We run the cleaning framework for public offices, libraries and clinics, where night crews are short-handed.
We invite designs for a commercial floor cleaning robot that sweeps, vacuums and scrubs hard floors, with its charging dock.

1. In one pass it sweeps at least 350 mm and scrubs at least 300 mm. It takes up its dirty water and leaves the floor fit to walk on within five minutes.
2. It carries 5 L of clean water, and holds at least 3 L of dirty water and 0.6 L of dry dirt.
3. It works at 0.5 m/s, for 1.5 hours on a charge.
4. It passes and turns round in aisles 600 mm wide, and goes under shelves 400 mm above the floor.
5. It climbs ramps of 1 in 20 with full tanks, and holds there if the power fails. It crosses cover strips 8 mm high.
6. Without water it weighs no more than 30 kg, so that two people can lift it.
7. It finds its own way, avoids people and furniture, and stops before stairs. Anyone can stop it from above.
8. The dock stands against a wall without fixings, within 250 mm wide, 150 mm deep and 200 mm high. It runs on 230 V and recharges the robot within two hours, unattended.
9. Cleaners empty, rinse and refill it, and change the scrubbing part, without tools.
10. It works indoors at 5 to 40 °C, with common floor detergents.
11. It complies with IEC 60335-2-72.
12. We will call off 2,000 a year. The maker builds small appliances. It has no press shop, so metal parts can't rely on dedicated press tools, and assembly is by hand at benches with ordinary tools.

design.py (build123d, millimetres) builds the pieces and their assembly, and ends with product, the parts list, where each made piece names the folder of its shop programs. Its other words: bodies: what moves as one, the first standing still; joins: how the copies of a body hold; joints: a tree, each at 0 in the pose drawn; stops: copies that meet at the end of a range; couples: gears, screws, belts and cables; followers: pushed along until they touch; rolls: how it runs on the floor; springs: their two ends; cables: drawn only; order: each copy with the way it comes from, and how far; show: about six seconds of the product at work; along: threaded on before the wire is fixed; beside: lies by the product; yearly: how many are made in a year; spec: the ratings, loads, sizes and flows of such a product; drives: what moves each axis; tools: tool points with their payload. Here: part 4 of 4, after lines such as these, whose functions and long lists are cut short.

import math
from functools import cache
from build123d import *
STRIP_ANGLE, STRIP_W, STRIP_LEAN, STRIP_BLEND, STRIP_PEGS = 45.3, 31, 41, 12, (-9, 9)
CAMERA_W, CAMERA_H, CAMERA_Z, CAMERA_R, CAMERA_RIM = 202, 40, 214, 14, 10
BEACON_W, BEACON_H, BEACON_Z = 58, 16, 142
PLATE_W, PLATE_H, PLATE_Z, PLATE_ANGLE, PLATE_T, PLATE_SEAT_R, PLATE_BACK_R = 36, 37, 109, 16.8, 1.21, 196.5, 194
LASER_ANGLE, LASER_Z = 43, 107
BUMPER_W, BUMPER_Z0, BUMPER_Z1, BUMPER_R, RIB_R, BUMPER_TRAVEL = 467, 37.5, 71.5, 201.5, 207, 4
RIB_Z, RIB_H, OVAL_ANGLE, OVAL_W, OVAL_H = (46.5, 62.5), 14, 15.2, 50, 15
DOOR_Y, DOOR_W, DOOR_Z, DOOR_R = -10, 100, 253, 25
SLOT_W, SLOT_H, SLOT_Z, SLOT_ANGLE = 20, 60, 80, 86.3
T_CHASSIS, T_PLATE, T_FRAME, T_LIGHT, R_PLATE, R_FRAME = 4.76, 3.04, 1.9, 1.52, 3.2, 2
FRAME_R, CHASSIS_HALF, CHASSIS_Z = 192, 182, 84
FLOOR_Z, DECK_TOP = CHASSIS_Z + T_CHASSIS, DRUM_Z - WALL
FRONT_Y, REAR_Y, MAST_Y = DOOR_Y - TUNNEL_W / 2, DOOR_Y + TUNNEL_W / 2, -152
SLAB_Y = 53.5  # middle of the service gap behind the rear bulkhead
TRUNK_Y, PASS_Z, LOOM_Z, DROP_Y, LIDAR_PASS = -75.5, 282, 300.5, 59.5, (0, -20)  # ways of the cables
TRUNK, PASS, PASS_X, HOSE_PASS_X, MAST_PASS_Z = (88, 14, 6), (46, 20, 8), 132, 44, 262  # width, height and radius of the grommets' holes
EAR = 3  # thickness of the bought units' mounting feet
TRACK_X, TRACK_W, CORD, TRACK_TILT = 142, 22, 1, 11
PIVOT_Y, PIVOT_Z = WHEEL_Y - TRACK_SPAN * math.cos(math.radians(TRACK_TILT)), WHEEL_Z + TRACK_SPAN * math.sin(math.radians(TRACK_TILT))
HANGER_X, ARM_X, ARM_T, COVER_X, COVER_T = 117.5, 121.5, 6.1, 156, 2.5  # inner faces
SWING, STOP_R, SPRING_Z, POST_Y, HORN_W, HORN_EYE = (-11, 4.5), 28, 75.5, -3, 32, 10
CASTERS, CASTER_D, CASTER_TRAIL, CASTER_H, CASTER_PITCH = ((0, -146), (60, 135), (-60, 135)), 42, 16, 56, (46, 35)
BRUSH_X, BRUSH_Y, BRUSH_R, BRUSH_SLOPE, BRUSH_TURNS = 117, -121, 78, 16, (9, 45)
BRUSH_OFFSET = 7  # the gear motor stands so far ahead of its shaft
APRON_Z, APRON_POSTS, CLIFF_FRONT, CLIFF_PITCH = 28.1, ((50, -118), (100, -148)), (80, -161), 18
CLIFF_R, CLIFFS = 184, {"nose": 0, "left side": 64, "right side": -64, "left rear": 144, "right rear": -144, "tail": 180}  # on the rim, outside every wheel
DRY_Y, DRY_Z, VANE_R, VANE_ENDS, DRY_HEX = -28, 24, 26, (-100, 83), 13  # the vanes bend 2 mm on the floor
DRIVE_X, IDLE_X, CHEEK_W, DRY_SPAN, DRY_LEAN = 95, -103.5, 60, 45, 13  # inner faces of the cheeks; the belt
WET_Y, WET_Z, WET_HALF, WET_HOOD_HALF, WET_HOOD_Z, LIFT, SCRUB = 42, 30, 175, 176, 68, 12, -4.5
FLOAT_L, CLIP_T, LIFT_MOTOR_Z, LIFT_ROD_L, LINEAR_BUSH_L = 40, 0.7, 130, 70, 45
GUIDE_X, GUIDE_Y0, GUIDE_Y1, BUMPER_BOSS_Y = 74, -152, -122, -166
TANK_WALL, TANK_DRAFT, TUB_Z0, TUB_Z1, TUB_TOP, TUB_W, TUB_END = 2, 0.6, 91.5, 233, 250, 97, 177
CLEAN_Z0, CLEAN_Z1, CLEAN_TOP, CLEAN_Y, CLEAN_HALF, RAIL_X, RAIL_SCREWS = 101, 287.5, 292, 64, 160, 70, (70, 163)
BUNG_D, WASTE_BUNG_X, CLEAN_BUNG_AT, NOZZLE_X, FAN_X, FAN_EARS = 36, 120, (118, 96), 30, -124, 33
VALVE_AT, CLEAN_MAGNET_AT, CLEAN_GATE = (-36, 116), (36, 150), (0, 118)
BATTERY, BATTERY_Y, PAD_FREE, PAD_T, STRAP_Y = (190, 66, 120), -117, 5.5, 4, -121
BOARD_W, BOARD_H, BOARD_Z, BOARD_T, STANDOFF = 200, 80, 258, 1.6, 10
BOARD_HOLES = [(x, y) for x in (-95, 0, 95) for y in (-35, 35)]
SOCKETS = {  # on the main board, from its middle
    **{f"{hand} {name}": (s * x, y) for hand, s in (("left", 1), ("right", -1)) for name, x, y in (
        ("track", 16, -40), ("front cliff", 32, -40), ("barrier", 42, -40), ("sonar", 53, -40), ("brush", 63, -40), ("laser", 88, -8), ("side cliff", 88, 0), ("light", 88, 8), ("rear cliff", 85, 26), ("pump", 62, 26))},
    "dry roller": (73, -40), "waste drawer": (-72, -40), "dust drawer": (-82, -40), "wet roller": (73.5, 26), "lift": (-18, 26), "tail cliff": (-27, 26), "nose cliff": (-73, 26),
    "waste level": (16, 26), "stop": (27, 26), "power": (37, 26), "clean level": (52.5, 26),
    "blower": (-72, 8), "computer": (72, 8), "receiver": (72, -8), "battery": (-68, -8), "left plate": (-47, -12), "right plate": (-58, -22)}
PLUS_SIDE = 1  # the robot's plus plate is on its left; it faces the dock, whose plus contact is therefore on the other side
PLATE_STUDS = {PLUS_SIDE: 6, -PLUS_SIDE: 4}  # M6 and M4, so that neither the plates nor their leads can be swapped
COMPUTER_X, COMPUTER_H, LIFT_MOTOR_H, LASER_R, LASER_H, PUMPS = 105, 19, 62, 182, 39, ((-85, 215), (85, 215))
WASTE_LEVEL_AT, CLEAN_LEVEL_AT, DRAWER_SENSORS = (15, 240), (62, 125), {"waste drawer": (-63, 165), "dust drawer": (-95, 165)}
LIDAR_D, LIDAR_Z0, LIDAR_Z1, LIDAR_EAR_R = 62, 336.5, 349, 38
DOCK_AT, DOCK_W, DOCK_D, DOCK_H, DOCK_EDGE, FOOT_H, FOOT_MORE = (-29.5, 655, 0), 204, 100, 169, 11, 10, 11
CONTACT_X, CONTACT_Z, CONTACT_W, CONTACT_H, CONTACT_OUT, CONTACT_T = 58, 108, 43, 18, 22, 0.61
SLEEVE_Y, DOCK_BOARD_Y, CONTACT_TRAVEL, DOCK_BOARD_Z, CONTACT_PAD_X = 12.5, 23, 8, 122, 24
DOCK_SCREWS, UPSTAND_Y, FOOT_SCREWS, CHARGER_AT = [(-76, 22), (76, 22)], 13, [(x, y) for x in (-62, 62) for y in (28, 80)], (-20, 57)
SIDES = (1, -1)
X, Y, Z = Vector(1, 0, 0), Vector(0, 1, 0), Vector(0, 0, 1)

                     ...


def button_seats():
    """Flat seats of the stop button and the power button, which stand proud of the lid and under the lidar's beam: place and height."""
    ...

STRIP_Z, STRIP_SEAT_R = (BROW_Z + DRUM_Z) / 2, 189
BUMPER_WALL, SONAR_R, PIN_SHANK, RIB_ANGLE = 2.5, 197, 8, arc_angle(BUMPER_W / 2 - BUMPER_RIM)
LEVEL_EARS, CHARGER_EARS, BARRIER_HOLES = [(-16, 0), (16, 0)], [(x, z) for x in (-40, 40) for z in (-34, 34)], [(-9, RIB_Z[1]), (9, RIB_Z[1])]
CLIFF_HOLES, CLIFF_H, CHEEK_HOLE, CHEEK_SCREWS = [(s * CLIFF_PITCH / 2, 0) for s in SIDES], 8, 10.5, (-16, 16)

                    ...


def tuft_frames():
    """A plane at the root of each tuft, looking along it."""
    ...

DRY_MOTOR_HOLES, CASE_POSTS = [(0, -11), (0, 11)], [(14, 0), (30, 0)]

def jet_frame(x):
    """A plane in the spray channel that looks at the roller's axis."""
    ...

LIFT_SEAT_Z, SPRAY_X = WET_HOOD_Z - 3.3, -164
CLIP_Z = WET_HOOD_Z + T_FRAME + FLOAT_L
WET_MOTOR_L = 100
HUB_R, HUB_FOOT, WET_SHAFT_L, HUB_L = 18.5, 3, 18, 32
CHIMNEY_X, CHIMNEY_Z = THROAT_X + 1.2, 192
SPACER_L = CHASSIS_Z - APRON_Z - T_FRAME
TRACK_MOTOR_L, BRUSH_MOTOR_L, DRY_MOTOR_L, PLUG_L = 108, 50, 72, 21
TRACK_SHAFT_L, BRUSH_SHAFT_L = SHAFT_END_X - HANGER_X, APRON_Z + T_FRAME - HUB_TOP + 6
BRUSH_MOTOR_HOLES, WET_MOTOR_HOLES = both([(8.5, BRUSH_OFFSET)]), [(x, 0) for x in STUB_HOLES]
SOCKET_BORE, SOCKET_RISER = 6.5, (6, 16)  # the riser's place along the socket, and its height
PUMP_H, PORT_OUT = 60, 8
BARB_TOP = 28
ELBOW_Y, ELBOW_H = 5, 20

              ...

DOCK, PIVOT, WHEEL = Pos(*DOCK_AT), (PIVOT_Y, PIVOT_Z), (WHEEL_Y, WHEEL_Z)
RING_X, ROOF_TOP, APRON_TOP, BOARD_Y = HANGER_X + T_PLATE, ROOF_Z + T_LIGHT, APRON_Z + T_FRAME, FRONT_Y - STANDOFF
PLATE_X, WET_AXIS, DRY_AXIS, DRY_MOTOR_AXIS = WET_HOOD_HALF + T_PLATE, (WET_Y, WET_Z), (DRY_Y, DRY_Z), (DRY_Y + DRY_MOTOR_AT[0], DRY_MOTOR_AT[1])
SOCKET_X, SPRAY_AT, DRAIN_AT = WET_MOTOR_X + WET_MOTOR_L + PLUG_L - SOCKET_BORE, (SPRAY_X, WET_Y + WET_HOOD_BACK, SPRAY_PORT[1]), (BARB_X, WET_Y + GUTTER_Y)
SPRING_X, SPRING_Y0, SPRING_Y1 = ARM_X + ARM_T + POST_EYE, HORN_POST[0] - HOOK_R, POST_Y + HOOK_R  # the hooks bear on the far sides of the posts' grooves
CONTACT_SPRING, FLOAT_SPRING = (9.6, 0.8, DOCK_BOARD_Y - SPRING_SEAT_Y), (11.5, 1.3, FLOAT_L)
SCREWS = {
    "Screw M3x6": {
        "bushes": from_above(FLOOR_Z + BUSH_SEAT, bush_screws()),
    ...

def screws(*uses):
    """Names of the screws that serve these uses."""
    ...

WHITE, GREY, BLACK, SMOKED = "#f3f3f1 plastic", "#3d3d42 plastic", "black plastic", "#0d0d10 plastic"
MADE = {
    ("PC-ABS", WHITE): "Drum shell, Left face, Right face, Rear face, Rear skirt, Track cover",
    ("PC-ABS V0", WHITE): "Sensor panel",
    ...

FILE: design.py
def tapped(d, spots, z0, z1, male=False, pitch=None):
    return [{"male": male, "d": d, "pitch": pitch or {3: 0.5, 4: 0.7}[d], "from": [x, y, z0], "to": [x, y, z1]} for x, y in spots]


def bought(name, grams, finish=BLACK, **more): return {"bought": name, "grams": grams, "finish": finish, **more}


TRACK_GEARMOTOR = "brushless planetary gear motor 36 mm, 24 V 30 W, 14:1, with driver, Hall encoder and spring-applied brake"
BRUSH_GEARMOTOR, DRY_MOTOR = "spur gear motor 25 mm with offset shaft, 24 V 5 W, 40:1", "DC planetary gear motor 28 mm, 24 V 25 W, 4:1, 1000 rpm"
WET_GEARMOTOR = "sealed brushless planetary gear motor 36 mm, 24 V 50 W, 10:1, with driver and M8 plug"
LIFT_ACTUATOR = "self-locking screw actuator 24 V 5 W, 100 N, 5 mm/s, with end switches"
CASTER, LIDAR, WET_BEARING = "twin-wheel swivel caster 42 mm with ball race, 30 kg", "2D lidar with its spindle motor, 5 V 2 W", "sealed stainless ball bearing 6806, 30 x 42 x 7"
DRY_BEARING = "sealed stainless flanged ball bearing F688, 8 x 16 x 5"
A2 = {"material": "stainless steel 304", "finish": "stainless steel"}
BOUGHT = {
    "Track motor": bought(TRACK_GEARMOTOR, 595, "steel", threads=tapped(3, motor_screws(), 0, -9)),
    "Track motor shaft": bought(TRACK_GEARMOTOR, 15, "steel", threads=tapped(4, [(0, 0)], TRACK_SHAFT_L, TRACK_SHAFT_L - 8)),
    "Brush motor": bought(BRUSH_GEARMOTOR, 90, "steel", threads=tapped(3, BRUSH_MOTOR_HOLES, 0, -9)),
    "Brush motor shaft": bought(BRUSH_GEARMOTOR, 6, "steel", threads=tapped(3, [(0, 0)], BRUSH_SHAFT_L, BRUSH_SHAFT_L - 8)),
    "Dry motor": bought(DRY_MOTOR, 205, "steel", threads=tapped(3, DRY_MOTOR_HOLES, 0, -9)),
    "Dry motor shaft": bought(DRY_MOTOR, 5.5, "steel"),
    "Wet motor": bought(WET_GEARMOTOR, 545, "steel", threads=tapped(3, WET_MOTOR_HOLES, -WET_MOTOR_L, 9 - WET_MOTOR_L) + tapped(8, [(0, 0)], SOCKET_BORE - WET_MOTOR_L - PLUG_L, -WET_MOTOR_L - PLUG_L, True, 1)),
    "Wet motor shaft": bought(WET_GEARMOTOR, 10, "steel", threads=tapped(4, [(0, 0)], WET_SHAFT_L, WET_SHAFT_L - 8)),
    "Motor socket": bought("angled M8 socket, 4 poles, 4 A, IP67, moulded on its lead", 3, threads=tapped(8, [(0, 0)], 0, SOCKET_BORE + 0.5, False, 1)),
    "Lift motor": bought(LIFT_ACTUATOR, 75),
    "Lift motor rod": bought(LIFT_ACTUATOR, 16, "steel"),
    "Lift rod": bought("hardened stainless linear shaft 8 x 70, tapped M4", 27, "steel", threads=tapped(4, [(0, 0)], 0, 10)),
    "Linear bush": bought("long flanged linear bearing LMH8LUU, stainless", 43, "steel"),
    "Caster plate": bought(CASTER, 75, "zinc steel"),
    "Caster fork": bought(CASTER, 55),
    "Caster wheel": bought(CASTER, 38, "black rubber"),
    "Lidar base": bought(LIDAR, 110),
    "Lidar head": bought(LIDAR, 45, "#141416 plastic"),
    "Wheel bearing inner": {"bought": "BEARING 6901"}, "Wheel bearing outer": {"bought": "BEARING 6901"},
    "Small bearing inner": {"bought": "BEARING 686"}, "Small bearing outer": {"bought": "BEARING 686"},
    "Dry bearing inner": bought(DRY_BEARING, 1.3, "steel"), "Dry bearing outer": bought(DRY_BEARING, 3, "steel"),
    "Wet bearing inner": bought(WET_BEARING, 9, "steel"), "Wet bearing outer": bought(WET_BEARING, 16, "steel"),
    "Motor pulley": bought("timing pulley HTD 3M, 16 teeth, flanged, D bore 6", 3.5, "aluminium"),
    "Roller pulley": bought("timing pulley HTD 3M, 16 teeth, plain, D bore 6", 3, "aluminium"),
    "Belt": bought("timing belt HTD 3M 138 x 6", 2, "black rubber", material="rubber"),
    "Track cord": bought("endless woven aramid band 264 x 20 x 0.3", 1.8, "#c9b23c plastic", material="PA6"),
    "Grommet": bought("oval rubber grommet 46 x 20", 1.5, "black rubber", material="rubber EPDM"),
    "Trunk grommet": bought("oval rubber grommet 88 x 14", 2.8, "black rubber", material="rubber EPDM"),
    "Tuft": bought("nylon bristle tuft 3.5 x 62", 0.5, "#2b2b2e plastic", material="PA6"),
    "Blower": bought("brushless suction blower 24 V 90 W, with driver", 330),
    "Filter": bought("pleated air filter 56 x 56 x 12, with foam rim", 12, "white plastic"),
    "Pump": bought("diaphragm pump 24 V 4 W, 150 mL/min, self-priming and siphon-proof", 70),
    "Water socket": bought("quick coupling socket with O-ring, 4 mm barb", 10, "white plastic"),
    "Tank valve": bought("self-closing tank valve, 9 mm plug", 4, "white plastic"),
    "Spray barb": bought("hose elbow 4 mm with plain stem, stainless", 5, "steel"),
    "Drain tube": bought("hose barb 4 mm with dip tube, stainless", 5, "steel"),
    "Waste nozzle": bought("bulkhead hose elbow 4 mm, M8 x 0.75", 3, "white plastic", threads=tapped(8, [(0, 0)], 0, -4, True, 0.75)),
    "Nozzle nut": bought("panel nut M8 x 0.75", 1, "brass", threads=tapped(8, [(0, 0)], 0, 2.3, False, 0.75)),
    "Level sensor": bought("capacitive level sensor 5 V", 10),
    "Waste level sensor": bought("capacitive level sensor 5 V, sensing through its panel", 11),
    "Drawer sensor": bought("reflective infrared sensor 5 V", 2),
    "Handle": bought("flat pull-up strap handle 180 x 20", 9, material="PVC"),
    "Wall buffer": bought("self-adhesive rubber buffer 20 x 11", 4, "black rubber", material="rubber EPDM"),
    "Thumb screw": bought("knurled thumb screw DIN 653 M4 x 10", 6.5, threads=tapped(4, [(0, 0)], 0, -10, True), **A2),
    "Battery": bought("lithium iron phosphate battery 24 V 15 Ah, with protection board and thermistor", 3500, "#2a62c9 plastic"),
    "Computer": bought("navigation computer with Wi-Fi, inertial sensor and speaker, 24 V 12 W", 240, "aluminium"),
    "Depth camera": bought("structured-light depth camera, USB 5 V 2 W", 90),
    "Dock receiver": bought("infrared dock receiver 5 V", 14),
    "Line laser": bought("line laser sensor 5 V 0.5 W", 16),
    "Cliff sensor": bought("infrared cliff sensor 5 V", 4, threads=tapped(3, CLIFF_HOLES, 0, CLIFF_H)),
    "Ultrasonic sensor": bought("ultrasonic sensor 5 V, oval face", 12, "#232327 plastic"),
    "Light barrier": bought("slotted light barrier 5 V", 3),
    "Stop button": bought("low-profile latching emergency stop switch 16 mm, 24 V 3 A, IP65", 22, "#c0281e plastic", threads=tapped(16, [(0, 0)], 0, -12, True, 1)),
    "Power button": bought("power push button switch 16 mm, 24 V 3 A", 14, "steel", threads=tapped(16, [(0, 0)], 0, -12, True, 1)),
    "Button nut": bought("panel nut M16 x 1", 3, threads=tapped(16, [(0, 0)], 0, 4, False, 1)),
    "Charger": bought("double-insulated battery charger with IEC mains inlet, 230 V to 29 V 10 A", 750, threads=tapped(3, CHARGER_EARS, 0, EAR)),
    "Weld stud M4": bought("brass weld stud M4 x 12", 1.3, "brass", material="brass C260", threads=tapped(4, [(0, 0)], -0.8, -12, True)),
    "Weld stud M6": bought("brass weld stud M6 x 12", 2.9, "brass", material="brass C260", threads=tapped(6, [(0, 0)], -0.8, -12, True, 1)),
    "Terminal ring M4": bought("ring terminal M4", 0.35, "brass"),
    "Terminal ring M6": bought("ring terminal M6", 0.58, "brass"),
    "Nut M6": bought("thin hexagon nut ISO 4035 M6, brass", 1.6, "brass", material="brass C360", threads=tapped(6, [(0, 0)], 0, 3.2, False, 1)),
    "Spring washer M6": bought("curved spring washer M6", 0.32, "steel"),
    "Spacer": bought("hexagon spacer M4 x 54", 15, "zinc steel", threads=tapped(4, [(0, 0)], 0, 10) + tapped(4, [(0, 0)], SPACER_L, SPACER_L - 10)),
    "Nut M4": {"bought": "ISO4032 M4", "material": "brass C360", "finish": "brass"}, "Spring washer M4": {"bought": "DIN137 M4"},
    "Spray plug": {"bought": "ISO4026 M4x4", **A2}, "Rubber foot": {"bought": "FOOT 12x6"}, "Hanger dowel": {"bought": "ISO2338 3x8", **A2},
    "Standoff": {"bought": "STANDOFF M3x10"}, "Magnet": {"bought": "MAGNET 10x3"}, "Rear magnet": {"bought": "MAGNET 15x3"},
    "Clinch nut M3": {"bought": "CLINCH M3"}, "Clinch nut M4": {"bought": "CLINCH M4"}, "Lock nut M5": {"bought": "ISO7040 M5", **A2},
    "Hub pin": {"bought": "ISO2338 4x48", **A2}, "Lift clip": {"bought": "DIN6799 6", **A2}, "Bumper clip": {"bought": "DIN6799 4"}, "Axle clip": {"bought": "DIN6799 9"},
    **{name: {"bought": {"Screw": "ISO7380", "Cap screw": "ISO4762", "Tapping screw": "TAPPING"}[name.rpartition(" ")[0]] + " " + name.rpartition(" ")[2], **A2} for name in SCREWS},
}


def copies(names, *numbers):
    """Copy names: copies("Track, Sprocket", 2) are the second of each."""
    return [f"{name}-{n}" for name in names.split(", ") for n in numbers or (1,)]


def put(what, way, travel=40): return {"put": what, "from": list(way), "travel": travel}
def drive_in(use, way): return put(screws(use), way, 40)
def group(name, first, *steps): return {"group": name, "steps": [{"put": first}, *steps]}
def join(how, a, *others): return [[a, b, how] for b in others]
def hinge(name, parent, at, axis, **more): return {"name": name, "type": "hinge", "on": parent, "moves": name, "at": list(at), "axis": list(axis), **more}
def slide(name, at, axis, end, start=0, **more): return {"name": name, "type": "slide", "on": "frame", "moves": name, "at": list(at), "axis": list(axis), "range": [start, end], **more}


HANDS = ((1, 1, "left"), (2, -1, "right"))  # copy number, side, name
CASTER_NAMES = ((1, "front caster"), (2, "left caster"), (3, "right caster"))
ROOF_NUT_NAMES = copies("Clinch nut M3", *range(1, 15))

bodies = {
    "frame": ["Chassis-1"],
    "lidar": ["Lidar head-1"],
    "bumper": ["Bumper-1", *copies("Ultrasonic sensor, Bumper pin, Bumper clip", 1, 2)],
    "dry roller": copies("Dry shaft, Dry vanes, Dry coupling, Roller pulley, Dry bearing inner") + copies("Small bearing inner", 1, 2),
    "dry motor": copies("Dry motor shaft, Motor pulley"),
    "lift": copies("Lift motor rod, Lift clip"),
    "wet head": (copies("Wet hood, Wet blade, Gutter plug, Dirt tray, Wet motor, Motor socket, Lift stirrup, Clinch nut M4, Spray barb, Drain tube")
                 + copies("Wet end plate, Wet stub, Wet bearing inner, Lift rod, Spray plug, Thumb screw", 1, 2) + screws("idle stub", "wet motor", "rods", "lift rod", "plate")),
    "wet roller": copies("Wet tube, Wet sleeve, Wet hub, Hub pin, Wet motor shaft") + copies("Wet bush, Wet bearing outer", 1, 2) + screws("wet hub"),
    "waste tank": copies("Waste tub, Waste lid, Waste seal, Left face, Level window, Bung, Magnet") + screws("waste"),
    "dust bin": copies("Dust tub, Dust lid, Filter, Right face") + copies("Level window, Magnet", 2) + screws("dust"),
    "clean tank": copies("Clean tub, Clean lid, Handle, Rear face, Tank valve, Rear magnet") + ["Bung-2"] + screws("clean", "handle"),
}
joints = [
    hinge("lidar", "frame", (0, 0, LIDAR_Z0), Z),
    slide("bumper", (0, BUMPER_BOSS_Y, RIB_Z[1]), Y, BUMPER_TRAVEL),
    hinge("dry roller", "frame", (0, *DRY_AXIS), X),
    hinge("dry motor", "frame", (DRIVE_X, *DRY_MOTOR_AXIS), X),
    slide("lift", (0, SLAB_Y, LIFT_MOTOR_Z), Z, LIFT, SCRUB),
    slide("wet head", (0, SLAB_Y, WET_HOOD_Z), Z, LIFT, SCRUB),  # at SCRUB the floor holds it 4.5 mm above the rod's clip: it floats, and scrubs with 45 N of weight and spring
    hinge("wet roller", "wet head", (0, *WET_AXIS), X),
    slide("waste tank", (TUB_END, DOOR_Y, TUB_Z0), X, 290, comes_out=True),
    slide("dust bin", (-TUB_END, DOOR_Y, TUB_Z0), -X, 130, comes_out=True),
    slide("clean tank", (0, TUB_END, CLEAN_Z0), Y, 170, comes_out=True),
]
couples = [{"follows": "dry motor", "drive": "dry roller", "between": ["Motor pulley-1", "Roller pulley-1"], "belt": "Belt-1"}]
followers = [{"joint": "wet head", "between": copies("Lift stirrup, Lift clip"), "toward": -1}]
drives = [
    {"joint": "lidar", "by": copies("Lidar base, Lidar head"), "rated": 0.004, "peak": 0.01, "speed": 2880},
    {"joint": "dry roller", "by": copies("Dry motor, Dry motor shaft"), "rated": 0.2, "peak": 0.6, "speed": 6000},
    {"joint": "wet roller", "by": copies("Wet motor, Wet motor shaft"), "rated": 1.3, "peak": 2.6, "speed": 1800},
    {"joint": "lift", "by": copies("Lift motor, Lift motor rod"), "rated": 100, "peak": 150, "speed": 5, "brake": True},  # no brake, but a screw that locks itself
]
stops = [{"joint": "bumper", "at": 0, "between": copies("Bumper clip, Bumper guide")}, {"joint": "bumper", "at": BUMPER_TRAVEL, "between": copies("Bumper pin, Bumper guide")},
         {"joint": "waste tank", "at": 0, "between": copies("Magnet, Keeper")}, {"joint": "dust bin", "at": 0, "between": ["Magnet-2", "Keeper-1"]},
         {"joint": "clean tank", "at": 0, "between": ["Rear magnet-1", "Rear bulkhead-1"]}]
joins = [  # bonded windows and trims lie in rebates, on sealing tape; the clean tank's lid is hot-plate welded
    *join("glue", "Drum shell-1", "Camera frame-1", "Sensor panel-1"), *join("glue", "Camera frame-1", "Camera window-1"),
    *join("glue", "Sensor panel-1", "Beacon window-1", *copies("Laser window", 1, 2)), *join("glue", "Top ring-1", "Left light strip-1", "Right light strip-1"),
    *join("glue", "Bumper-1", *copies("Ultrasonic sensor", 1, 2)), *join("press", "Bumper-1", *copies("Bumper pin", 1, 2)),
    *join("press", "Front bulkhead-1", *copies("Standoff", *range(1, len(BOARD_HOLES) + 1))),
    *join("glue", "Chassis-1", "Inlet gasket-1", "Battery pad-1"), *join("glue", "Roof-1", "Outlet gasket-1"),
    *join("press", "Roof-1", *ROOF_NUT_NAMES), *join("snap", "Chassis-1", "Trunk grommet-1"), *join("snap", "Front bulkhead-1", *copies("Grommet", 1, 2)), *join("snap", "Rear bulkhead-1", *copies("Grommet", 3, 4)), *join("snap", "Mast-1", "Grommet-5"),
    *join("press", "Chassis-1", *copies("Hanger dowel", 1, 2, 3, 4)), *join("glue", "Rear skirt-1", *copies("Magnet", 3, 4)),
    *join("glue", "Dry hood-1", "Dry lip-1"), *join("press", "Dry shaft-1", "Dry vanes-1", "Small bearing inner-2"), *join("press", "Roller cap-1", "Small bearing outer-2"), *join("snap", "Idle cheek-1", "Roller cap-1"),
    *join("press", "Dry cheek-1", "Dry bearing outer-1"), *join("press", "Dry coupling-1", "Dry bearing inner-1"), *join("press", "Belt case-1", "Small bearing outer-1"),
    *join("glue", "Dry motor shaft-1", "Motor pulley-1"),  # the flat drives, retaining compound keeps the pulley on
    *join("glue", "Wet hood-1", "Wet blade-1", "Spray barb-1", "Drain tube-1", "Gutter plug-1"), *join("snap", "Wet end plate-2", "Dirt tray-1"), *join("press", "Lift stirrup-1", "Clinch nut M4-1"),
    *join("glue", "Wet tube-1", "Wet sleeve-1", "Hub pin-1", *copies("Wet bush", 1, 2)),
    *join("glue", "Waste lid-1", "Waste seal-1"), *join("press", "Waste tub-1", "Waste seal-1"), *join("press", "Waste lid-1", "Bung-1"), *join("glue", "Left face-1", "Level window-1"), *join("glue", "Waste tub-1", "Magnet-1"),
    *join("rests", "Dust lid-1", "Dust tub-1"), *join("press", "Dust lid-1", "Filter-1"), *join("glue", "Right face-1", "Level window-2"), *join("glue", "Dust tub-1", "Magnet-2"),
    *join("weld", "Clean tub-1", "Clean lid-1"), *join("press", "Clean lid-1", "Bung-2"), *join("glue", "Clean tub-1", "Tank valve-1", "Rear magnet-1"),
    *join("glue", "Dock housing-1", "Dock window-1"), *join("glue", "Dock foot-1", *copies("Rubber foot", 1, 2, 3, 4)), *join("glue", "Dock back-1", *copies("Wall buffer", 1, 2)),
]
springs = [{"copy": "Float spring-1", "from": ["wet head", [0, SLAB_Y, CLIP_Z - FLOAT_L]], "to": ["lift", [0, SLAB_Y, CLIP_Z]]}]
track_modules, aprons, guides = [], [], []
for n, name in CASTER_NAMES:
    x, y = CASTERS[n - 1]
    bodies |= {name: copies("Caster fork", n), f"{name} wheel": copies("Caster wheel", n)}
    joints += [hinge(name, "frame", (x, y, CASTER_H - 9), Z), hinge(f"{name} wheel", name, (x, y + CASTER_TRAIL, CASTER_D / 2), X)]

for n, s, hand in HANDS:
    out, arm, track, wheel, side_brush, contact = X * s, f"{hand} arm", f"{hand} track", f"{hand} wheel", f"{hand} brush", f"{hand} contact"
    tufts, inners, outers = copies("Tuft", 3 * n - 2, 3 * n - 1, 3 * n), copies("Wheel bearing inner", 2 * n - 1, 2 * n), copies("Wheel bearing outer", 2 * n - 1, 2 * n)
    bushes, horn_post = copies("Pivot bush", 2 * n - 1, 2 * n), copies("Spring post", n + 2)
    bodies |= {
        arm: copies("Swing arm, Track axle, Axle clip, Track, Track cord, Track cover", n) + inners + bushes + horn_post + screws(f"axle {s}", f"cover {s}", f"horn {s}"),
        track: copies("Track motor shaft, Sprocket", n) + screws(f"sprocket {s}"),
        wheel: copies("Track wheel", n) + outers,
        side_brush: copies("Brush motor shaft, Brush hub", n) + tufts + screws(f"brush {s}"),
        contact: copies("Contact slider, Dock contact", n)}
    joints += [
        hinge(arm, "frame", (s * (ARM_X + ARM_T / 2), *PIVOT), X, range=list(SWING)),
        hinge(track, "frame", (s * TRACK_X, *PIVOT), X),
        hinge(wheel, arm, (s * TRACK_X, *WHEEL), X),
        hinge(side_brush, "frame", (s * BRUSH_X, BRUSH_Y, APRON_Z), Z * -s),
        slide(contact, Vector(DOCK_AT) + (s * CONTACT_X, 0, CONTACT_Z), Y, CONTACT_TRAVEL)]
    couples += [{"follows": wheel, "drive": track, "between": copies("Track wheel, Sprocket", n), "belt": f"Track-{n}"}]
    drives += [  # 0.8 N m at the sprocket pushes the floor with 38 N, as 2.3 N m would on a 120 mm wheel
        {"joint": track, "by": copies("Track motor, Track motor shaft", n), "rated": 0.8, "peak": 1.6, "speed": 1650, "brake": True},
        {"joint": side_brush, "by": copies("Brush motor, Brush motor shaft", n), "rated": 0.2, "peak": 0.5, "speed": 900}]
    stops += [*({"joint": arm, "at": end, "between": [f"Swing arm-{n}", *screws(f"stop {s}")]} for end in SWING),
              {"joint": contact, "at": 0, "between": [f"Contact slider-{n}", "Dock housing-1"]}, {"joint": contact, "at": CONTACT_TRAVEL, "between": [f"Contact slider-{n}", "Dock board-1"]}]
    springs += [
        {"copy": f"Track spring-{n}", "from": [arm, [s * SPRING_X, SPRING_Y0, SPRING_Z]], "to": ["frame", [s * SPRING_X, SPRING_Y1, SPRING_Z]]},
        {"copy": f"Bumper spring-{n}", "from": ["bumper", [s * GUIDE_X, BUMPER_BOSS_Y, RIB_Z[1]]], "to": ["frame", [s * GUIDE_X, GUIDE_Y0, RIB_Z[1]]]},
        {"copy": f"Contact spring-{n}", "from": ["frame", Vector(DOCK_AT) + (s * CONTACT_X, DOCK_BOARD_Y, CONTACT_Z)], "to": [contact, Vector(DOCK_AT) + (s * CONTACT_X, DOCK_BOARD_Y - CONTACT_SPRING[2], CONTACT_Z)]}]
    joins += [*join("press", f"Track wheel-{n}", *outers), *join("glue", f"Brush hub-{n}", *tufts),
              *join("press", f"Wet stub-{n}", f"Wet bearing inner-{n}"), *join("magnet", f"Angle-{n}", f"Magnet-{n + 2}"), *join("overmould", f"Track-{n}", f"Track cord-{n}"),
              *join("weld", f"Charge plate-{n}", f"Weld stud M{PLATE_STUDS[s]}-1"), *join("glue", f"Contact slider-{n}", f"Dock contact-{n}")]  # the stud is stud-welded
    track_modules += [
        group(wheel, copies("Track wheel", n), put([inners[0], outers[0]], -out, 15), put([inners[1], outers[1]], out, 15)),
        group(track, copies("Track cord", n), {"put": copies("Track", n), "in_place": "poured"}),  # pressed round its cord in the mould
        group(arm, copies("Swing arm", n), put(bushes[:1], -out, 10), put(bushes[1:], out, 10), put(horn_post, out), drive_in(f"horn {s}", out)),
        group(f"{hand} module", copies("Track hanger", n), put(copies("Track motor, Track motor shaft", n), -out), put([f"@{arm}"], out), put(copies("Pivot ring", n), out), drive_in(f"motor {s}", out),
              put(copies("Track axle", n), out), drive_in(f"axle {s}", -out), put([f"@{wheel}"], out), put(copies("Axle clip", n), Z, 25), put([f"@{track}"], out),
              put(copies("Sprocket", n), out), drive_in(f"sprocket {s}", out), put(copies("Track cover", n), out), drive_in(f"cover {s}", out))]
    aprons += [
        group(f"{hand} apron", copies("Apron", n), put(copies("Brush motor, Brush motor shaft", n), Z), put(copies("Cliff sensor", n), Z), drive_in(f"apron {s}", -Z)),
        group(side_brush, copies("Brush hub", n), *(put([tuft], (brush(s) * f.location).z_axis.direction, 20) for tuft, f in zip(tufts, tuft_frames())))]
    guides += [group(f"{hand} guide", copies("Bumper guide", n), put(copies("Light barrier", n), Y, 15), drive_in(f"barrier {s}", Y))]


def radial(angle): return Vector(*polar(1, angle))


order = [
    *track_modules, *guides,
    group("belt drive", ["Motor pulley-1"], {"put": ["Belt-1"], "in_place": "wound"}, put(["Roller pulley-1"], X, 15)),  # the belt is laid over the loose pulleys, and all three slide on together
    group("belt case", ["Belt case-1"], put(copies("Small bearing inner, Small bearing outer"), -X, 25)),
    group("driven cheek", ["Dry cheek-1"], put(copies("Dry bearing inner, Dry bearing outer"), -X, 12), put(["Dry coupling-1"], -X), put(copies("Dry motor, Dry motor shaft"), -X), drive_in("dry motor", X),
          put(["@belt drive"], X, 25), put(["@belt case"], X, 25), drive_in("belt case", X)),
    group("dry roller", ["Dry shaft-1"], put(["Dry vanes-1"], X, 200), put(copies("Small bearing inner, Small bearing outer", 2), -X, 12), put(["Roller cap-1"], -X, 15)),
    group("dry head", ["Dry hood-1"], put(["Idle cheek-1"], -X, 20), put(["@dry roller"], -Z, 60), put(["@driven cheek"], X, 90), put(["Dry lip-1"], -Z, 25)),
    *(group(name, copies("Caster plate, Caster fork, Caster wheel", n), put(copies("Caster block", n), Z)) for n, name in CASTER_NAMES),
    group("wet hood", ["Wet hood-1"], put(["Wet blade-1"], -X, 360), put(["Gutter plug-1", "Spray plug-1"], X, 10), put(["Spray plug-2"], -X, 10), put(copies("Lift rod", 1, 2), Z), drive_in("rods", -Z), put(["Drain tube-1"], Z), put(["Spray barb-1"], Y, 15)),
    group("wet tube", ["Wet tube-1"], put(["Hub pin-1"], Y, 55), put(["Wet bush-1"], X, 20), put(["Wet bush-2"], -X, 20), put(["Wet sleeve-1"], X, 360)),
    group("idle end", ["Wet stub-2"], put(copies("Wet bearing inner, Wet bearing outer", 2), X, 15), put(["Wet end plate-2"], -X), drive_in("idle stub", -X)),
    group("driven end", ["Wet stub-1"], put(copies("Wet bearing inner, Wet bearing outer"), -X, 15), put(copies("Wet motor, Wet motor shaft"), -X), put(["Wet end plate-1"], X), drive_in("wet motor", X),
          put(["Wet hub-1"], -X), drive_in("wet hub", -X)),
    group("stirrup", ["Lift stirrup-1"], put(["Clinch nut M4-1"], Z, 10)),
    group("lift", copies("Lift motor, Lift motor rod"), put(["@stirrup"], -Z, 15), put(["Lift clip-1"], -X, 20), put(["Float spring-1"], -X, 20)),
    group("front bulkhead", ["Front bulkhead-1"], put(copies("Standoff", *range(1, len(BOARD_HOLES) + 1)), Y, 15), put(copies("Grommet, Drawer sensor", 1, 2), -Y, 15), drive_in("drawers", -Y)),
    group("roof", ["Roof-1"], put(ROOF_NUT_NAMES[:8], -Z, 10), put(ROOF_NUT_NAMES[8:11], Y, 10), put(ROOF_NUT_NAMES[11:], -Y, 10),
          put(["Outlet gasket-1", "Keeper-1"], -Z), drive_in("keeper", Z), put(["Waste nozzle-1"], Z), put(["Nozzle nut-1"], -Z), put(["Blower pad-1"], Z), put(["Blower-1"], Z, 50), drive_in("blower", Z), put(["Computer-1"], Z), drive_in("computer", Z)),
    {"put": ["Chassis-1"]},
    put(["Trunk grommet-1", *copies("Hanger dowel", 1, 2, 3, 4)], -Z, 15), put(copies("Tank rail", 1, 2), Z), drive_in("rails", Z),
    put(copies("Angle", 1, 2) + copies("Cliff sensor", *range(3, 3 + len(CLIFFS))), -Z), drive_in("angles", -Z), drive_in("cliffs", Z),
    put(copies("Spring post", 1, 2), -Z), drive_in("posts", -Z),
    put(["@left guide", "@right guide"], -Z), drive_in("guides", -Z),
    put(["@dry head"], -Z, 100), drive_in("cheeks", Z), drive_in("hood", Z),
    put(["@left module", "@right module"], -Z, 100), drive_in("hangers", -Z),
    # With its stop screw still out, an arm hangs so low that the spring is hooked on slack; lifting the wheel then stretches it.
    *(step for n, s, hand in HANDS for step in (put(copies("Track spring", n), X * s, 80), drive_in(f"stop {s}", X * s), {"put": copies("Lock nut M5", n), "path": [[-10 * s, 0, 0], [0, -60, 0]]})),
    put([f"@{name}" for n, name in CASTER_NAMES], -Z, 90), drive_in("casters", -Z), put(copies("Spacer", 1, 2, 3, 4), -Z), drive_in("spacers", Z),
    put(copies("Linear bush", 1, 2), Z), drive_in("bushes", Z),
    put(copies("Line laser", 1, 2), Z), drive_in("lasers", Z), put(copies("Inlet gasket, Battery pad"), Z),
    put(["@front bulkhead"], Z), drive_in("front feet", Z), put(["Rear bulkhead-1"], Z, 80), drive_in("rear feet", Z),
    {"put": ["@lift"], "path": [[0, 0, 25], [0, 60, 0]]}, drive_in("lift", Y), put(["@wet hood"], -Z, 120), drive_in("lift rod", -Z), put(["@driven end"], X, 160), drive_in("plate", X), put(["Motor socket-1"], X, 15),
    put(["@wet tube"], -X, 380), put(["@idle end"], -X), put(copies("Thumb screw", 1, 2), -X), put(["Dirt tray-1"], -X, 350),
    put(["@roof"], Z, 110), drive_in("roof front", -Y), drive_in("roof rear", Y),
    put(copies("Pump", 1, 2) + copies("Level sensor, Waste level sensor, Water socket") + copies("Grommet", 3, 4), Y), drive_in("water", Y),
    put(["Main board-1"], -Y), drive_in("board", -Y),
    put(["Battery-1"], -Y, 100), put(["Battery strap-1"], Z, 230), drive_in("strap", Z),
    put(["Mast-1"], -Y), drive_in("mast feet", Z), put(copies("Depth camera, Dock receiver") + ["Grommet-5"], -Y), drive_in("mast", -Y),
    put(["Deck-1"], Z), drive_in("deck", Z), put(copies("Lidar base, Lidar head"), Z), drive_in("lidar", Z),
    *(group(f"{hand} plate", copies("Charge plate", n), put(copies(f"Weld stud M{PLATE_STUDS[s]}"), -radial(s * PLATE_ANGLE), 15)) for n, s, hand in HANDS),
    group("sensor panel", ["Sensor panel-1"], put(["Beacon window-1"], Y, 15), *(step for n, s, hand in HANDS for step in (
        put(copies("Laser window", n), -radial(s * LASER_ANGLE), 15), put([f"@{hand} plate"], radial(s * PLATE_ANGLE), 20),
        *(put([f"{part} M{PLATE_STUDS[s]}-{k}"], -radial(s * PLATE_ANGLE), 15) for part, k in (("Nut", 1), ("Terminal ring", 1), ("Spring washer", 1), ("Nut", 2)))))),  # the ring is clamped between two nuts, not against the plastic
    group("camera frame", ["Camera frame-1"], put(["Camera window-1"], Y, 15)),
    group("drum", ["Drum shell-1"], put(["@sensor panel", "@camera frame"], -Y, 90)),
    put(["@drum"], Z, 330),
    group("bumper", ["Bumper-1"], *(put(copies("Ultrasonic sensor", n), -radial(s * OVAL_ANGLE), 8) for n, s, hand in HANDS), put(copies("Bumper pin", 1, 2), Y), put(copies("Bumper spring", 1, 2), Y, 55)),
    put(["@bumper"], -Y, 140), put(copies("Bumper clip", 1, 2), -Z, 70),
    *aprons, put(["@left apron", "@right apron"], -Z, 90), drive_in("aprons", -Z),
    group("rear skirt", ["Rear skirt-1"], put(copies("Magnet", 3, 4), -Y, 15)), put(["@rear skirt"], Y, 200),
    *(group(f"{hand} light", [f"{hand.capitalize()} light strip-1"], put(copies("Light board", n), -radial(s * STRIP_ANGLE), 15), drive_in(f"light {s}", -radial(s * STRIP_ANGLE))) for n, s, hand in HANDS),
    group("ring", ["Top ring-1"], *(put([f"@{hand} light"], -radial(s * STRIP_ANGLE), 20) for n, s, hand in HANDS)),
    put(["@ring"], Z, 70), drive_in("ring", Z),
    group("lid", ["Lid-1"], put(copies("Stop button, Power button"), Z), put(copies("Button nut", 1, 2), -Z)),
    put(["@lid"], Z, 60), drive_in("lid", Z),
    *(group(f"{hand} face", [f"{hand.capitalize()} face-1"], put(copies("Level window", n), -radial(s * SLOT_ANGLE), 15)) for n, s, hand in HANDS),
    group("waste lid", ["Waste lid-1"], put(["Waste seal-1"], -Z, 15), put(["Bung-1"], Z)),
    group("waste tank", ["Waste tub-1"], put(["Magnet-1"], -X, 15), put(["@waste lid"], Z), put(["@left face"], X), drive_in("waste", X)),
    group("dust lid", ["Dust lid-1"], put(["Filter-1"], -Z)),
    group("dust bin", ["Dust tub-1"], put(["Magnet-2"], X, 15), put(["@dust lid"], Z), put(["@right face"], -X), drive_in("dust", -X)),
    group("clean tank", ["Clean tub-1"], put(["Clean lid-1"], Z), put(["Bung-2", "Handle-1"], Z), drive_in("handle", Z), put(["Tank valve-1", "Rear magnet-1"], -Y), put(["Rear face-1"], Y, 90), drive_in("clean", Y)),
    put(["@waste tank"], X, 290), put(["@dust bin"], -X, 130), put(["@clean tank"], Y, 170),
    put(["@left brush", "@right brush"], -Z), drive_in("brush 1", -Z), drive_in("brush -1", -Z),
    *(group(f"{hand} contact", copies("Contact slider", n), put(copies("Dock contact", n), -Y, 30)) for n, s, hand in HANDS),
    group("dock front", ["Dock housing-1"], put(["Dock window-1"], -Y), put(["@left contact", "@right contact"], Y, 120), put(copies("Contact spring", 1, 2), Y, 120), put(["Dock board-1"], Y, 90), drive_in("dock board", Y)),
    group("dock", ["Dock foot-1"], put(copies("Rubber foot", 1, 2, 3, 4), -Z, 15), put(["Dock back-1"], Z), drive_in("dock foot", Z), put(copies("Wall buffer", 1, 2), Y, 15),
          put(["Charger-1"], Z, 150), drive_in("charger", Y), put(["@dock front"], -Y, 110), put(screws("dock back"), Y, 110)),
    put(["@dock"], Z, 50),
]


def lead(d, *corners, finish="black rubber", ends_on="frame", moving=1):
    """A cable along corners that are rounded to 3.1 diameters; its last points ride on the body that it ends on."""
    points = [Vector(*c) for c in corners]
    ways = [(b - a).normalized() for a, b in zip(points, points[1:])]
    through = [(points[0], ways[0])]
    for p, u, v in zip(points[1:], ways, ways[1:]):
        r, half = 3.1 * d, math.radians(u.get_angle(v)) / 2
        through += [(p - u * r * math.tan(half), u), (p + (v - u).normalized() * r * (1 / math.cos(half) - 1), (u + v).normalized()), (p + v * r * math.tan(half), v)]
    through += [(points[-1], ways[-1])]
    return {"d": d, "finish": finish, "through": [[ends_on if k >= len(through) - moving else "frame", list(p), list(way)] for k, (p, way) in enumerate(through)]}


def down_trunk(name, lane, z):
    """From a socket on the main board's lower edge down behind the battery, through the chassis to z."""
    x = SOCKETS[name][0]
    return (x, TRUNK_Y, BOARD_Z - BOARD_H / 2 + 2), (x, TRUNK_Y, 195), (lane, TRUNK_Y, 125), (lane, TRUNK_Y, z)


def plugged(name, y):
    """From an upright socket of the main board forward to y."""
    x, z = SOCKETS[name][0], BOARD_Z + SOCKETS[name][1]
    return (x, BOARD_Y - BOARD_T - 2, z), (x, y, z)


def under_deck(name, y, to_y=DROP_Y, lane=None):
    """From a socket up to the deck, and back over both bulkheads."""
    x = SOCKETS[name][0]
    return *plugged(name, y), (x, y, LOOM_Z), *([(lane, y, LOOM_Z)] if lane else []), (lane or x, to_y, LOOM_Z)


def into_cliff(name, z):
    """Down through the chassis into a cliff sensor on its rim."""
    return (*polar(CLIFF_R, CLIFFS[name]), z), (*polar(CLIFF_R, CLIFFS[name]), CHASSIS_Z)


def hose(*corners, **more): return lead(6, *corners, finish="white rubber", **more)


# Supply: battery 24 V 15 Ah, 15 A fuse; charged with 29 V 10 A from the dock through the nose plates, two back-to-back MOSFETs in the plus lead and a 15 A fuse.
#   The MOSFETs keep the plates dead off the dock and end the charge; a diode feeds VLOG from the plates when the battery is flat.
#   The plates' leads can't be swapped: plus is red, with an M6 ring and a 6.3 mm push-on plug; minus is black, with an M4 ring and a 4.8 mm plug.
# Rail VLOG (24 V, 3 A fuse) lies behind the power button: computer 0.5 A, 5 V converter, stop relay's coil.
# Rail VMOT (24 V, 11 A at work) lies behind the 16 A stop relay, whose coil runs through the stop button and a transistor that the controller holds on. Each load has its own fuse:
#   track motors 2 x 2.5 A peak, wet roller 4 A, blower 4 A (drivers built in; PWM, direction and Hall lines in their cables);
#   the tracks' brakes 2 x 0.15 A on a low-side MOSFET, in the same cables: their springs close them when VMOT falls;
#   dry roller 2.7 A, side brushes 2 x 0.5 A on low-side MOSFETs with shunts, so that the controller sees a jam; pumps 2 x 0.2 A; lift 0.4 A on a current-limited H-bridge, its end switches inside it.
# Rail +5V (3 A converter): controller, cliff, level, drawer and ultrasonic sensors, light barriers, line lasers, dock receiver, light boards.
PORT_Y, PUMP_ENDS = REAR_Y + T_PLATE + 10, [PUMPS[0][1] + s * (PUMP_H / 2 + PORT_OUT) for s in SIDES]
BARB_Z, COMPUTER_TOP, RISER_X = WET_HOOD_Z + BARB_TOP, ROOF_TOP + COMPUTER_H, SOCKET_X + SOCKET_RISER[0]
SPRAY_MOUTH, STOP_AT, POWER_AT = Vector(SPRAY_AT) + (0, ELBOW_Y, ELBOW_H), *(at for at, z in button_seats())
cables = [
    lead(6, *plugged("battery", -137), (SOCKETS["battery"][0], -137, FLOOR_Z + PAD_T + BATTERY[2])),
    lead(3, *down_trunk("dry roller", 41, DRY_MOTOR_AXIS[1]), (41, DRY_MOTOR_AXIS[0] - 14, DRY_MOTOR_AXIS[1])),
    lead(4.5, *plugged("wet roller", -111), (125, -111, 268), (149, -92, 279), (149, 57, 279), (149, 57, 235), (184, 48, 205), (174, 50, 160), (RISER_X, 44, 115), (RISER_X, WET_Y, 75), (RISER_X, WET_Y, WET_Z + SOCKET_RISER[1]), ends_on="wet head", moving=4),
    lead(2.5, *under_deck("lift", -90), (SOCKETS["lift"][0], DROP_Y, 184), (-9.5, DROP_Y, 184)),
    lead(4, *plugged("blower", -104), (-132, -104, 279), (-132, DOOR_Y - 39.2, 279)),
    lead(4, *plugged("computer", -104), (124, -104, 287), (124, -30, 287), (124, -30, COMPUTER_TOP)),
    lead(4, (8, -168, CAMERA_Z + 12.5), (8, -168, MAST_PASS_Z), (8, -128, MAST_PASS_Z), (140, -112, 287), (140, -30, 287), (140, -30, COMPUTER_TOP)),  # depth camera
    lead(3, (*LIDAR_PASS, DECK_TOP), (*LIDAR_PASS, 264), (COMPUTER_X - 47, -28, 264)),  # lidar
    lead(2.5, *plugged("receiver", -110), (54, -166, 240), (54, -170, 172), (0, -170, 172), (0, -170, BEACON_Z + 7)),
    lead(2.5, *plugged("stop", -90), (SOCKETS["stop"][0], -90, 312), (STOP_AT[0], -90, 312), (STOP_AT[0], STOP_AT[1] - 8, 312)),
    lead(2.5, *plugged("power", -96), (SOCKETS["power"][0], -96, 316), (-88, -96, 316), (-88, POWER_AT[1], 316), (POWER_AT[0] - 8, POWER_AT[1], 316)),
    *(lead(2.5, *under_deck(name, -90), (SOCKETS[name][0], DROP_Y, z + 10)) for name, (x, z) in (("waste level", WASTE_LEVEL_AT), ("clean level", CLEAN_LEVEL_AT))),
    *(lead(2.5, (SOCKETS[name][0], TRUNK_Y, BOARD_Z - BOARD_H / 2 + 2), (SOCKETS[name][0], TRUNK_Y, 205), (x, -68, z + 20), (x, -68, z + 5)) for name, (x, z) in DRAWER_SENSORS.items()),
    lead(2.5, *plugged("nose cliff", -112), (-54, -166, 250), (-54, -166, 185), (-36, -176, 150), (-36, -178, 103), *into_cliff("nose", 103)),
    lead(2.5, *under_deck("tail cliff", -90), (SOCKETS["tail cliff"][0], DROP_Y, 200), (-22.5, DROP_Y, 170), (-22.5, DROP_Y, 95), (-22.5, 140, 95), *into_cliff("tail", 95)),
    hose((VALVE_AT[0], PORT_Y, VALVE_AT[1] + 21), (VALVE_AT[0], PORT_Y, 157), (PUMPS[0][0], PORT_Y, 157), (PUMPS[0][0], PORT_Y, PUMP_ENDS[1])),
    hose((PUMPS[0][0], PORT_Y, PUMP_ENDS[0]), (PUMPS[0][0], PORT_Y, 275), (-124, PORT_Y, 275), (-124, PORT_Y, 180), (-166, PORT_Y, 150), (SPRAY_X, SPRAY_MOUTH.Y, 115), SPRAY_MOUTH, ends_on="wet head"),
    hose((PUMPS[1][0], PORT_Y, PUMP_ENDS[1]), (PUMPS[1][0], PORT_Y, 157), (162, PORT_Y, 157), (*DRAIN_AT, 122), (*DRAIN_AT, BARB_Z), ends_on="wet head"),
    hose((PUMPS[1][0], PORT_Y, PUMP_ENDS[0]), (PUMPS[1][0], PORT_Y, PASS_Z), (NOZZLE_X, PORT_Y, PASS_Z), (NOZZLE_X, DOOR_Y + 16, PASS_Z)),
    lead(5, *(Vector(DOCK_AT) + p for p in ((0, 70, CHARGER_AT[1] + 29), (0, 70, CONTACT_Z), (0, DOCK_BOARD_Y + BOARD_T, CONTACT_Z)))),  # charger
]
for n, s, hand in HANDS:
    sonar, light, laser, ring = (polar(r, s * a) for r, a in ((SONAR_R - 9, OVAL_ANGLE), (STRIP_SEAT_R - BOARD_T, STRIP_ANGLE), (LASER_R, LASER_ANGLE), (PLATE_BACK_R - 3.6, PLATE_ANGLE)))
    cables += [
        lead(5, *down_trunk(f"{hand} track", 13 * s, PIVOT_Z + 14.5)),
        lead(2.5, *down_trunk(f"{hand} front cliff", 19 * s, 72), (36 * s, -104, 72), (41 * s, -135, 55), (48 * s, CLIFF_FRONT[1], 34.5), (s * (CLIFF_FRONT[0] - 12.5), CLIFF_FRONT[1], 34.5)),
        lead(2.5, *down_trunk(f"{hand} barrier", 24 * s, 66), (50 * s, -90, 66), (GUIDE_X * s, -92, 64), (GUIDE_X * s, GUIDE_Y1 + 12, 64)),
        lead(2.5, *down_trunk(f"{hand} sonar", 29 * s, 78), (31 * s, -110, 78), (32 * s, -145, 72), (45 * s, -165, RIB_Z[0]), (*sonar, RIB_Z[0]), ends_on="bumper"),
        lead(2.5, *down_trunk(f"{hand} brush", 34 * s, 72), (93 * s, -104, 72), (s * (BRUSH_X - 8.8), BRUSH_Y - BRUSH_OFFSET + 8.8, 72)),
        lead(2.5, *under_deck(f"{hand} pump", -90), (SOCKETS[f"{hand} pump"][0], DROP_Y, 230), (s * (PUMPS[1][0] - 14), DROP_Y, 230)),
        lead(2.5, *under_deck(f"{hand} rear cliff", -90, lane=s * 138), (s * 138, DROP_Y, 95.5), (s * 138, 100, 95.5), *into_cliff(f"{hand} rear", 95.5)),
        lead(2.5, *plugged(f"{hand} side cliff", -88), *into_cliff(f"{hand} side", 235)),
        lead(2.5, *plugged(f"{hand} light", -92), (105 * s, -96, 291), (120 * s, -119, 292), (*light, 292)),
        lead(2.5, *plugged(f"{hand} laser", -100), (*laser, 215), (*laser, FLOOR_Z + LASER_H)),
        lead(3.2, *plugged(f"{hand} plate", -118 + 8 * s), (59 * s, -142, 230), (64 * s, -165, 222), (62 * s, -172, 150), (*ring, PLATE_Z + 18), (*ring, PLATE_Z + (6 if s == PLUS_SIDE else 4.5)), finish="#c0281e plastic" if s == PLUS_SIDE else "black rubber"),
        lead(2.8, *(Vector(DOCK_AT) + (s * x, y, CONTACT_Z) for x, y in ((CONTACT_PAD_X, DOCK_BOARD_Y + BOARD_T), (CONTACT_PAD_X, 55), (CONTACT_X, 55), (CONTACT_X, CONTACT_T - CONTACT_OUT))), ends_on=f"{hand} contact"),
    ]

product = {
    "name": "Commercial floor cleaning robot with charging dock",
    "yearly": 2000,
    "pieces": {**{name: {"folder": name.lower().replace(" ", "_"), "material": material, "finish": finish} for (material, finish), names in MADE.items() for name in names.split(", ")}, **BOUGHT},
    "bodies": bodies, "joins": joins, "joints": joints, "stops": stops, "couples": couples, "followers": followers, "springs": springs, "drives": drives, "cables": cables, "order": order,
    "beside": ["Dock foot-1"],
    "rolls": {"along": [0, -1, 0], "wheels": [*([f"{hand} wheel", f"Track wheel-{n}"] for n, s, hand in HANDS), *([f"{name} wheel", f"Caster wheel-{n}"] for n, name in CASTER_NAMES)]},
    "tools": [{"on": "Clean tub-1", "at": [0, 115, 195], "payload_kg": 5}],  # the clean water
    "show": [
        {"move": {"lift": LIFT, "lidar": 360}, "seconds": 1},
        {"move": {"lift": 0, "lidar": 720}, "seconds": 1},
        {"move": {"roll": 400, "left track": 1340, "right track": 1340, "left brush": 1080, "right brush": 1080, "dry roller": 2160, "wet roller": -1440, "lidar": 2160}, "seconds": 3, "steady": True},
        {"move": {"waste tank": 180, "dust bin": 90, "clean tank": 110}, "seconds": 1.5},
        {"move": {"waste tank": 0, "dust bin": 0, "clean tank": 0}, "seconds": 1}],
    "spec": {"grams": 28700, "volts": 24, "watts": 240, "run_hours": 1.5, "flows": [  # the empty robot's 27 kg, and an estimate of 1.7 kg for the dock
        {"of": "water", "bar": 0.1, "in": list(SPRAY_MOUTH - Z), "out": list(Vector(0, WET_Y) + jet_frame(0).from_local_coords((0, 0, 2.5))), "bore": 0.5},
        {"of": "air", "bar": 0.05, "in": [0, DRY_Y + 17, DRY_Z + 34], "out": [FAN_X, DOOR_Y, CHIMNEY_Z], "bore": 12}]},  # the air goes on through the filter and the blower
}
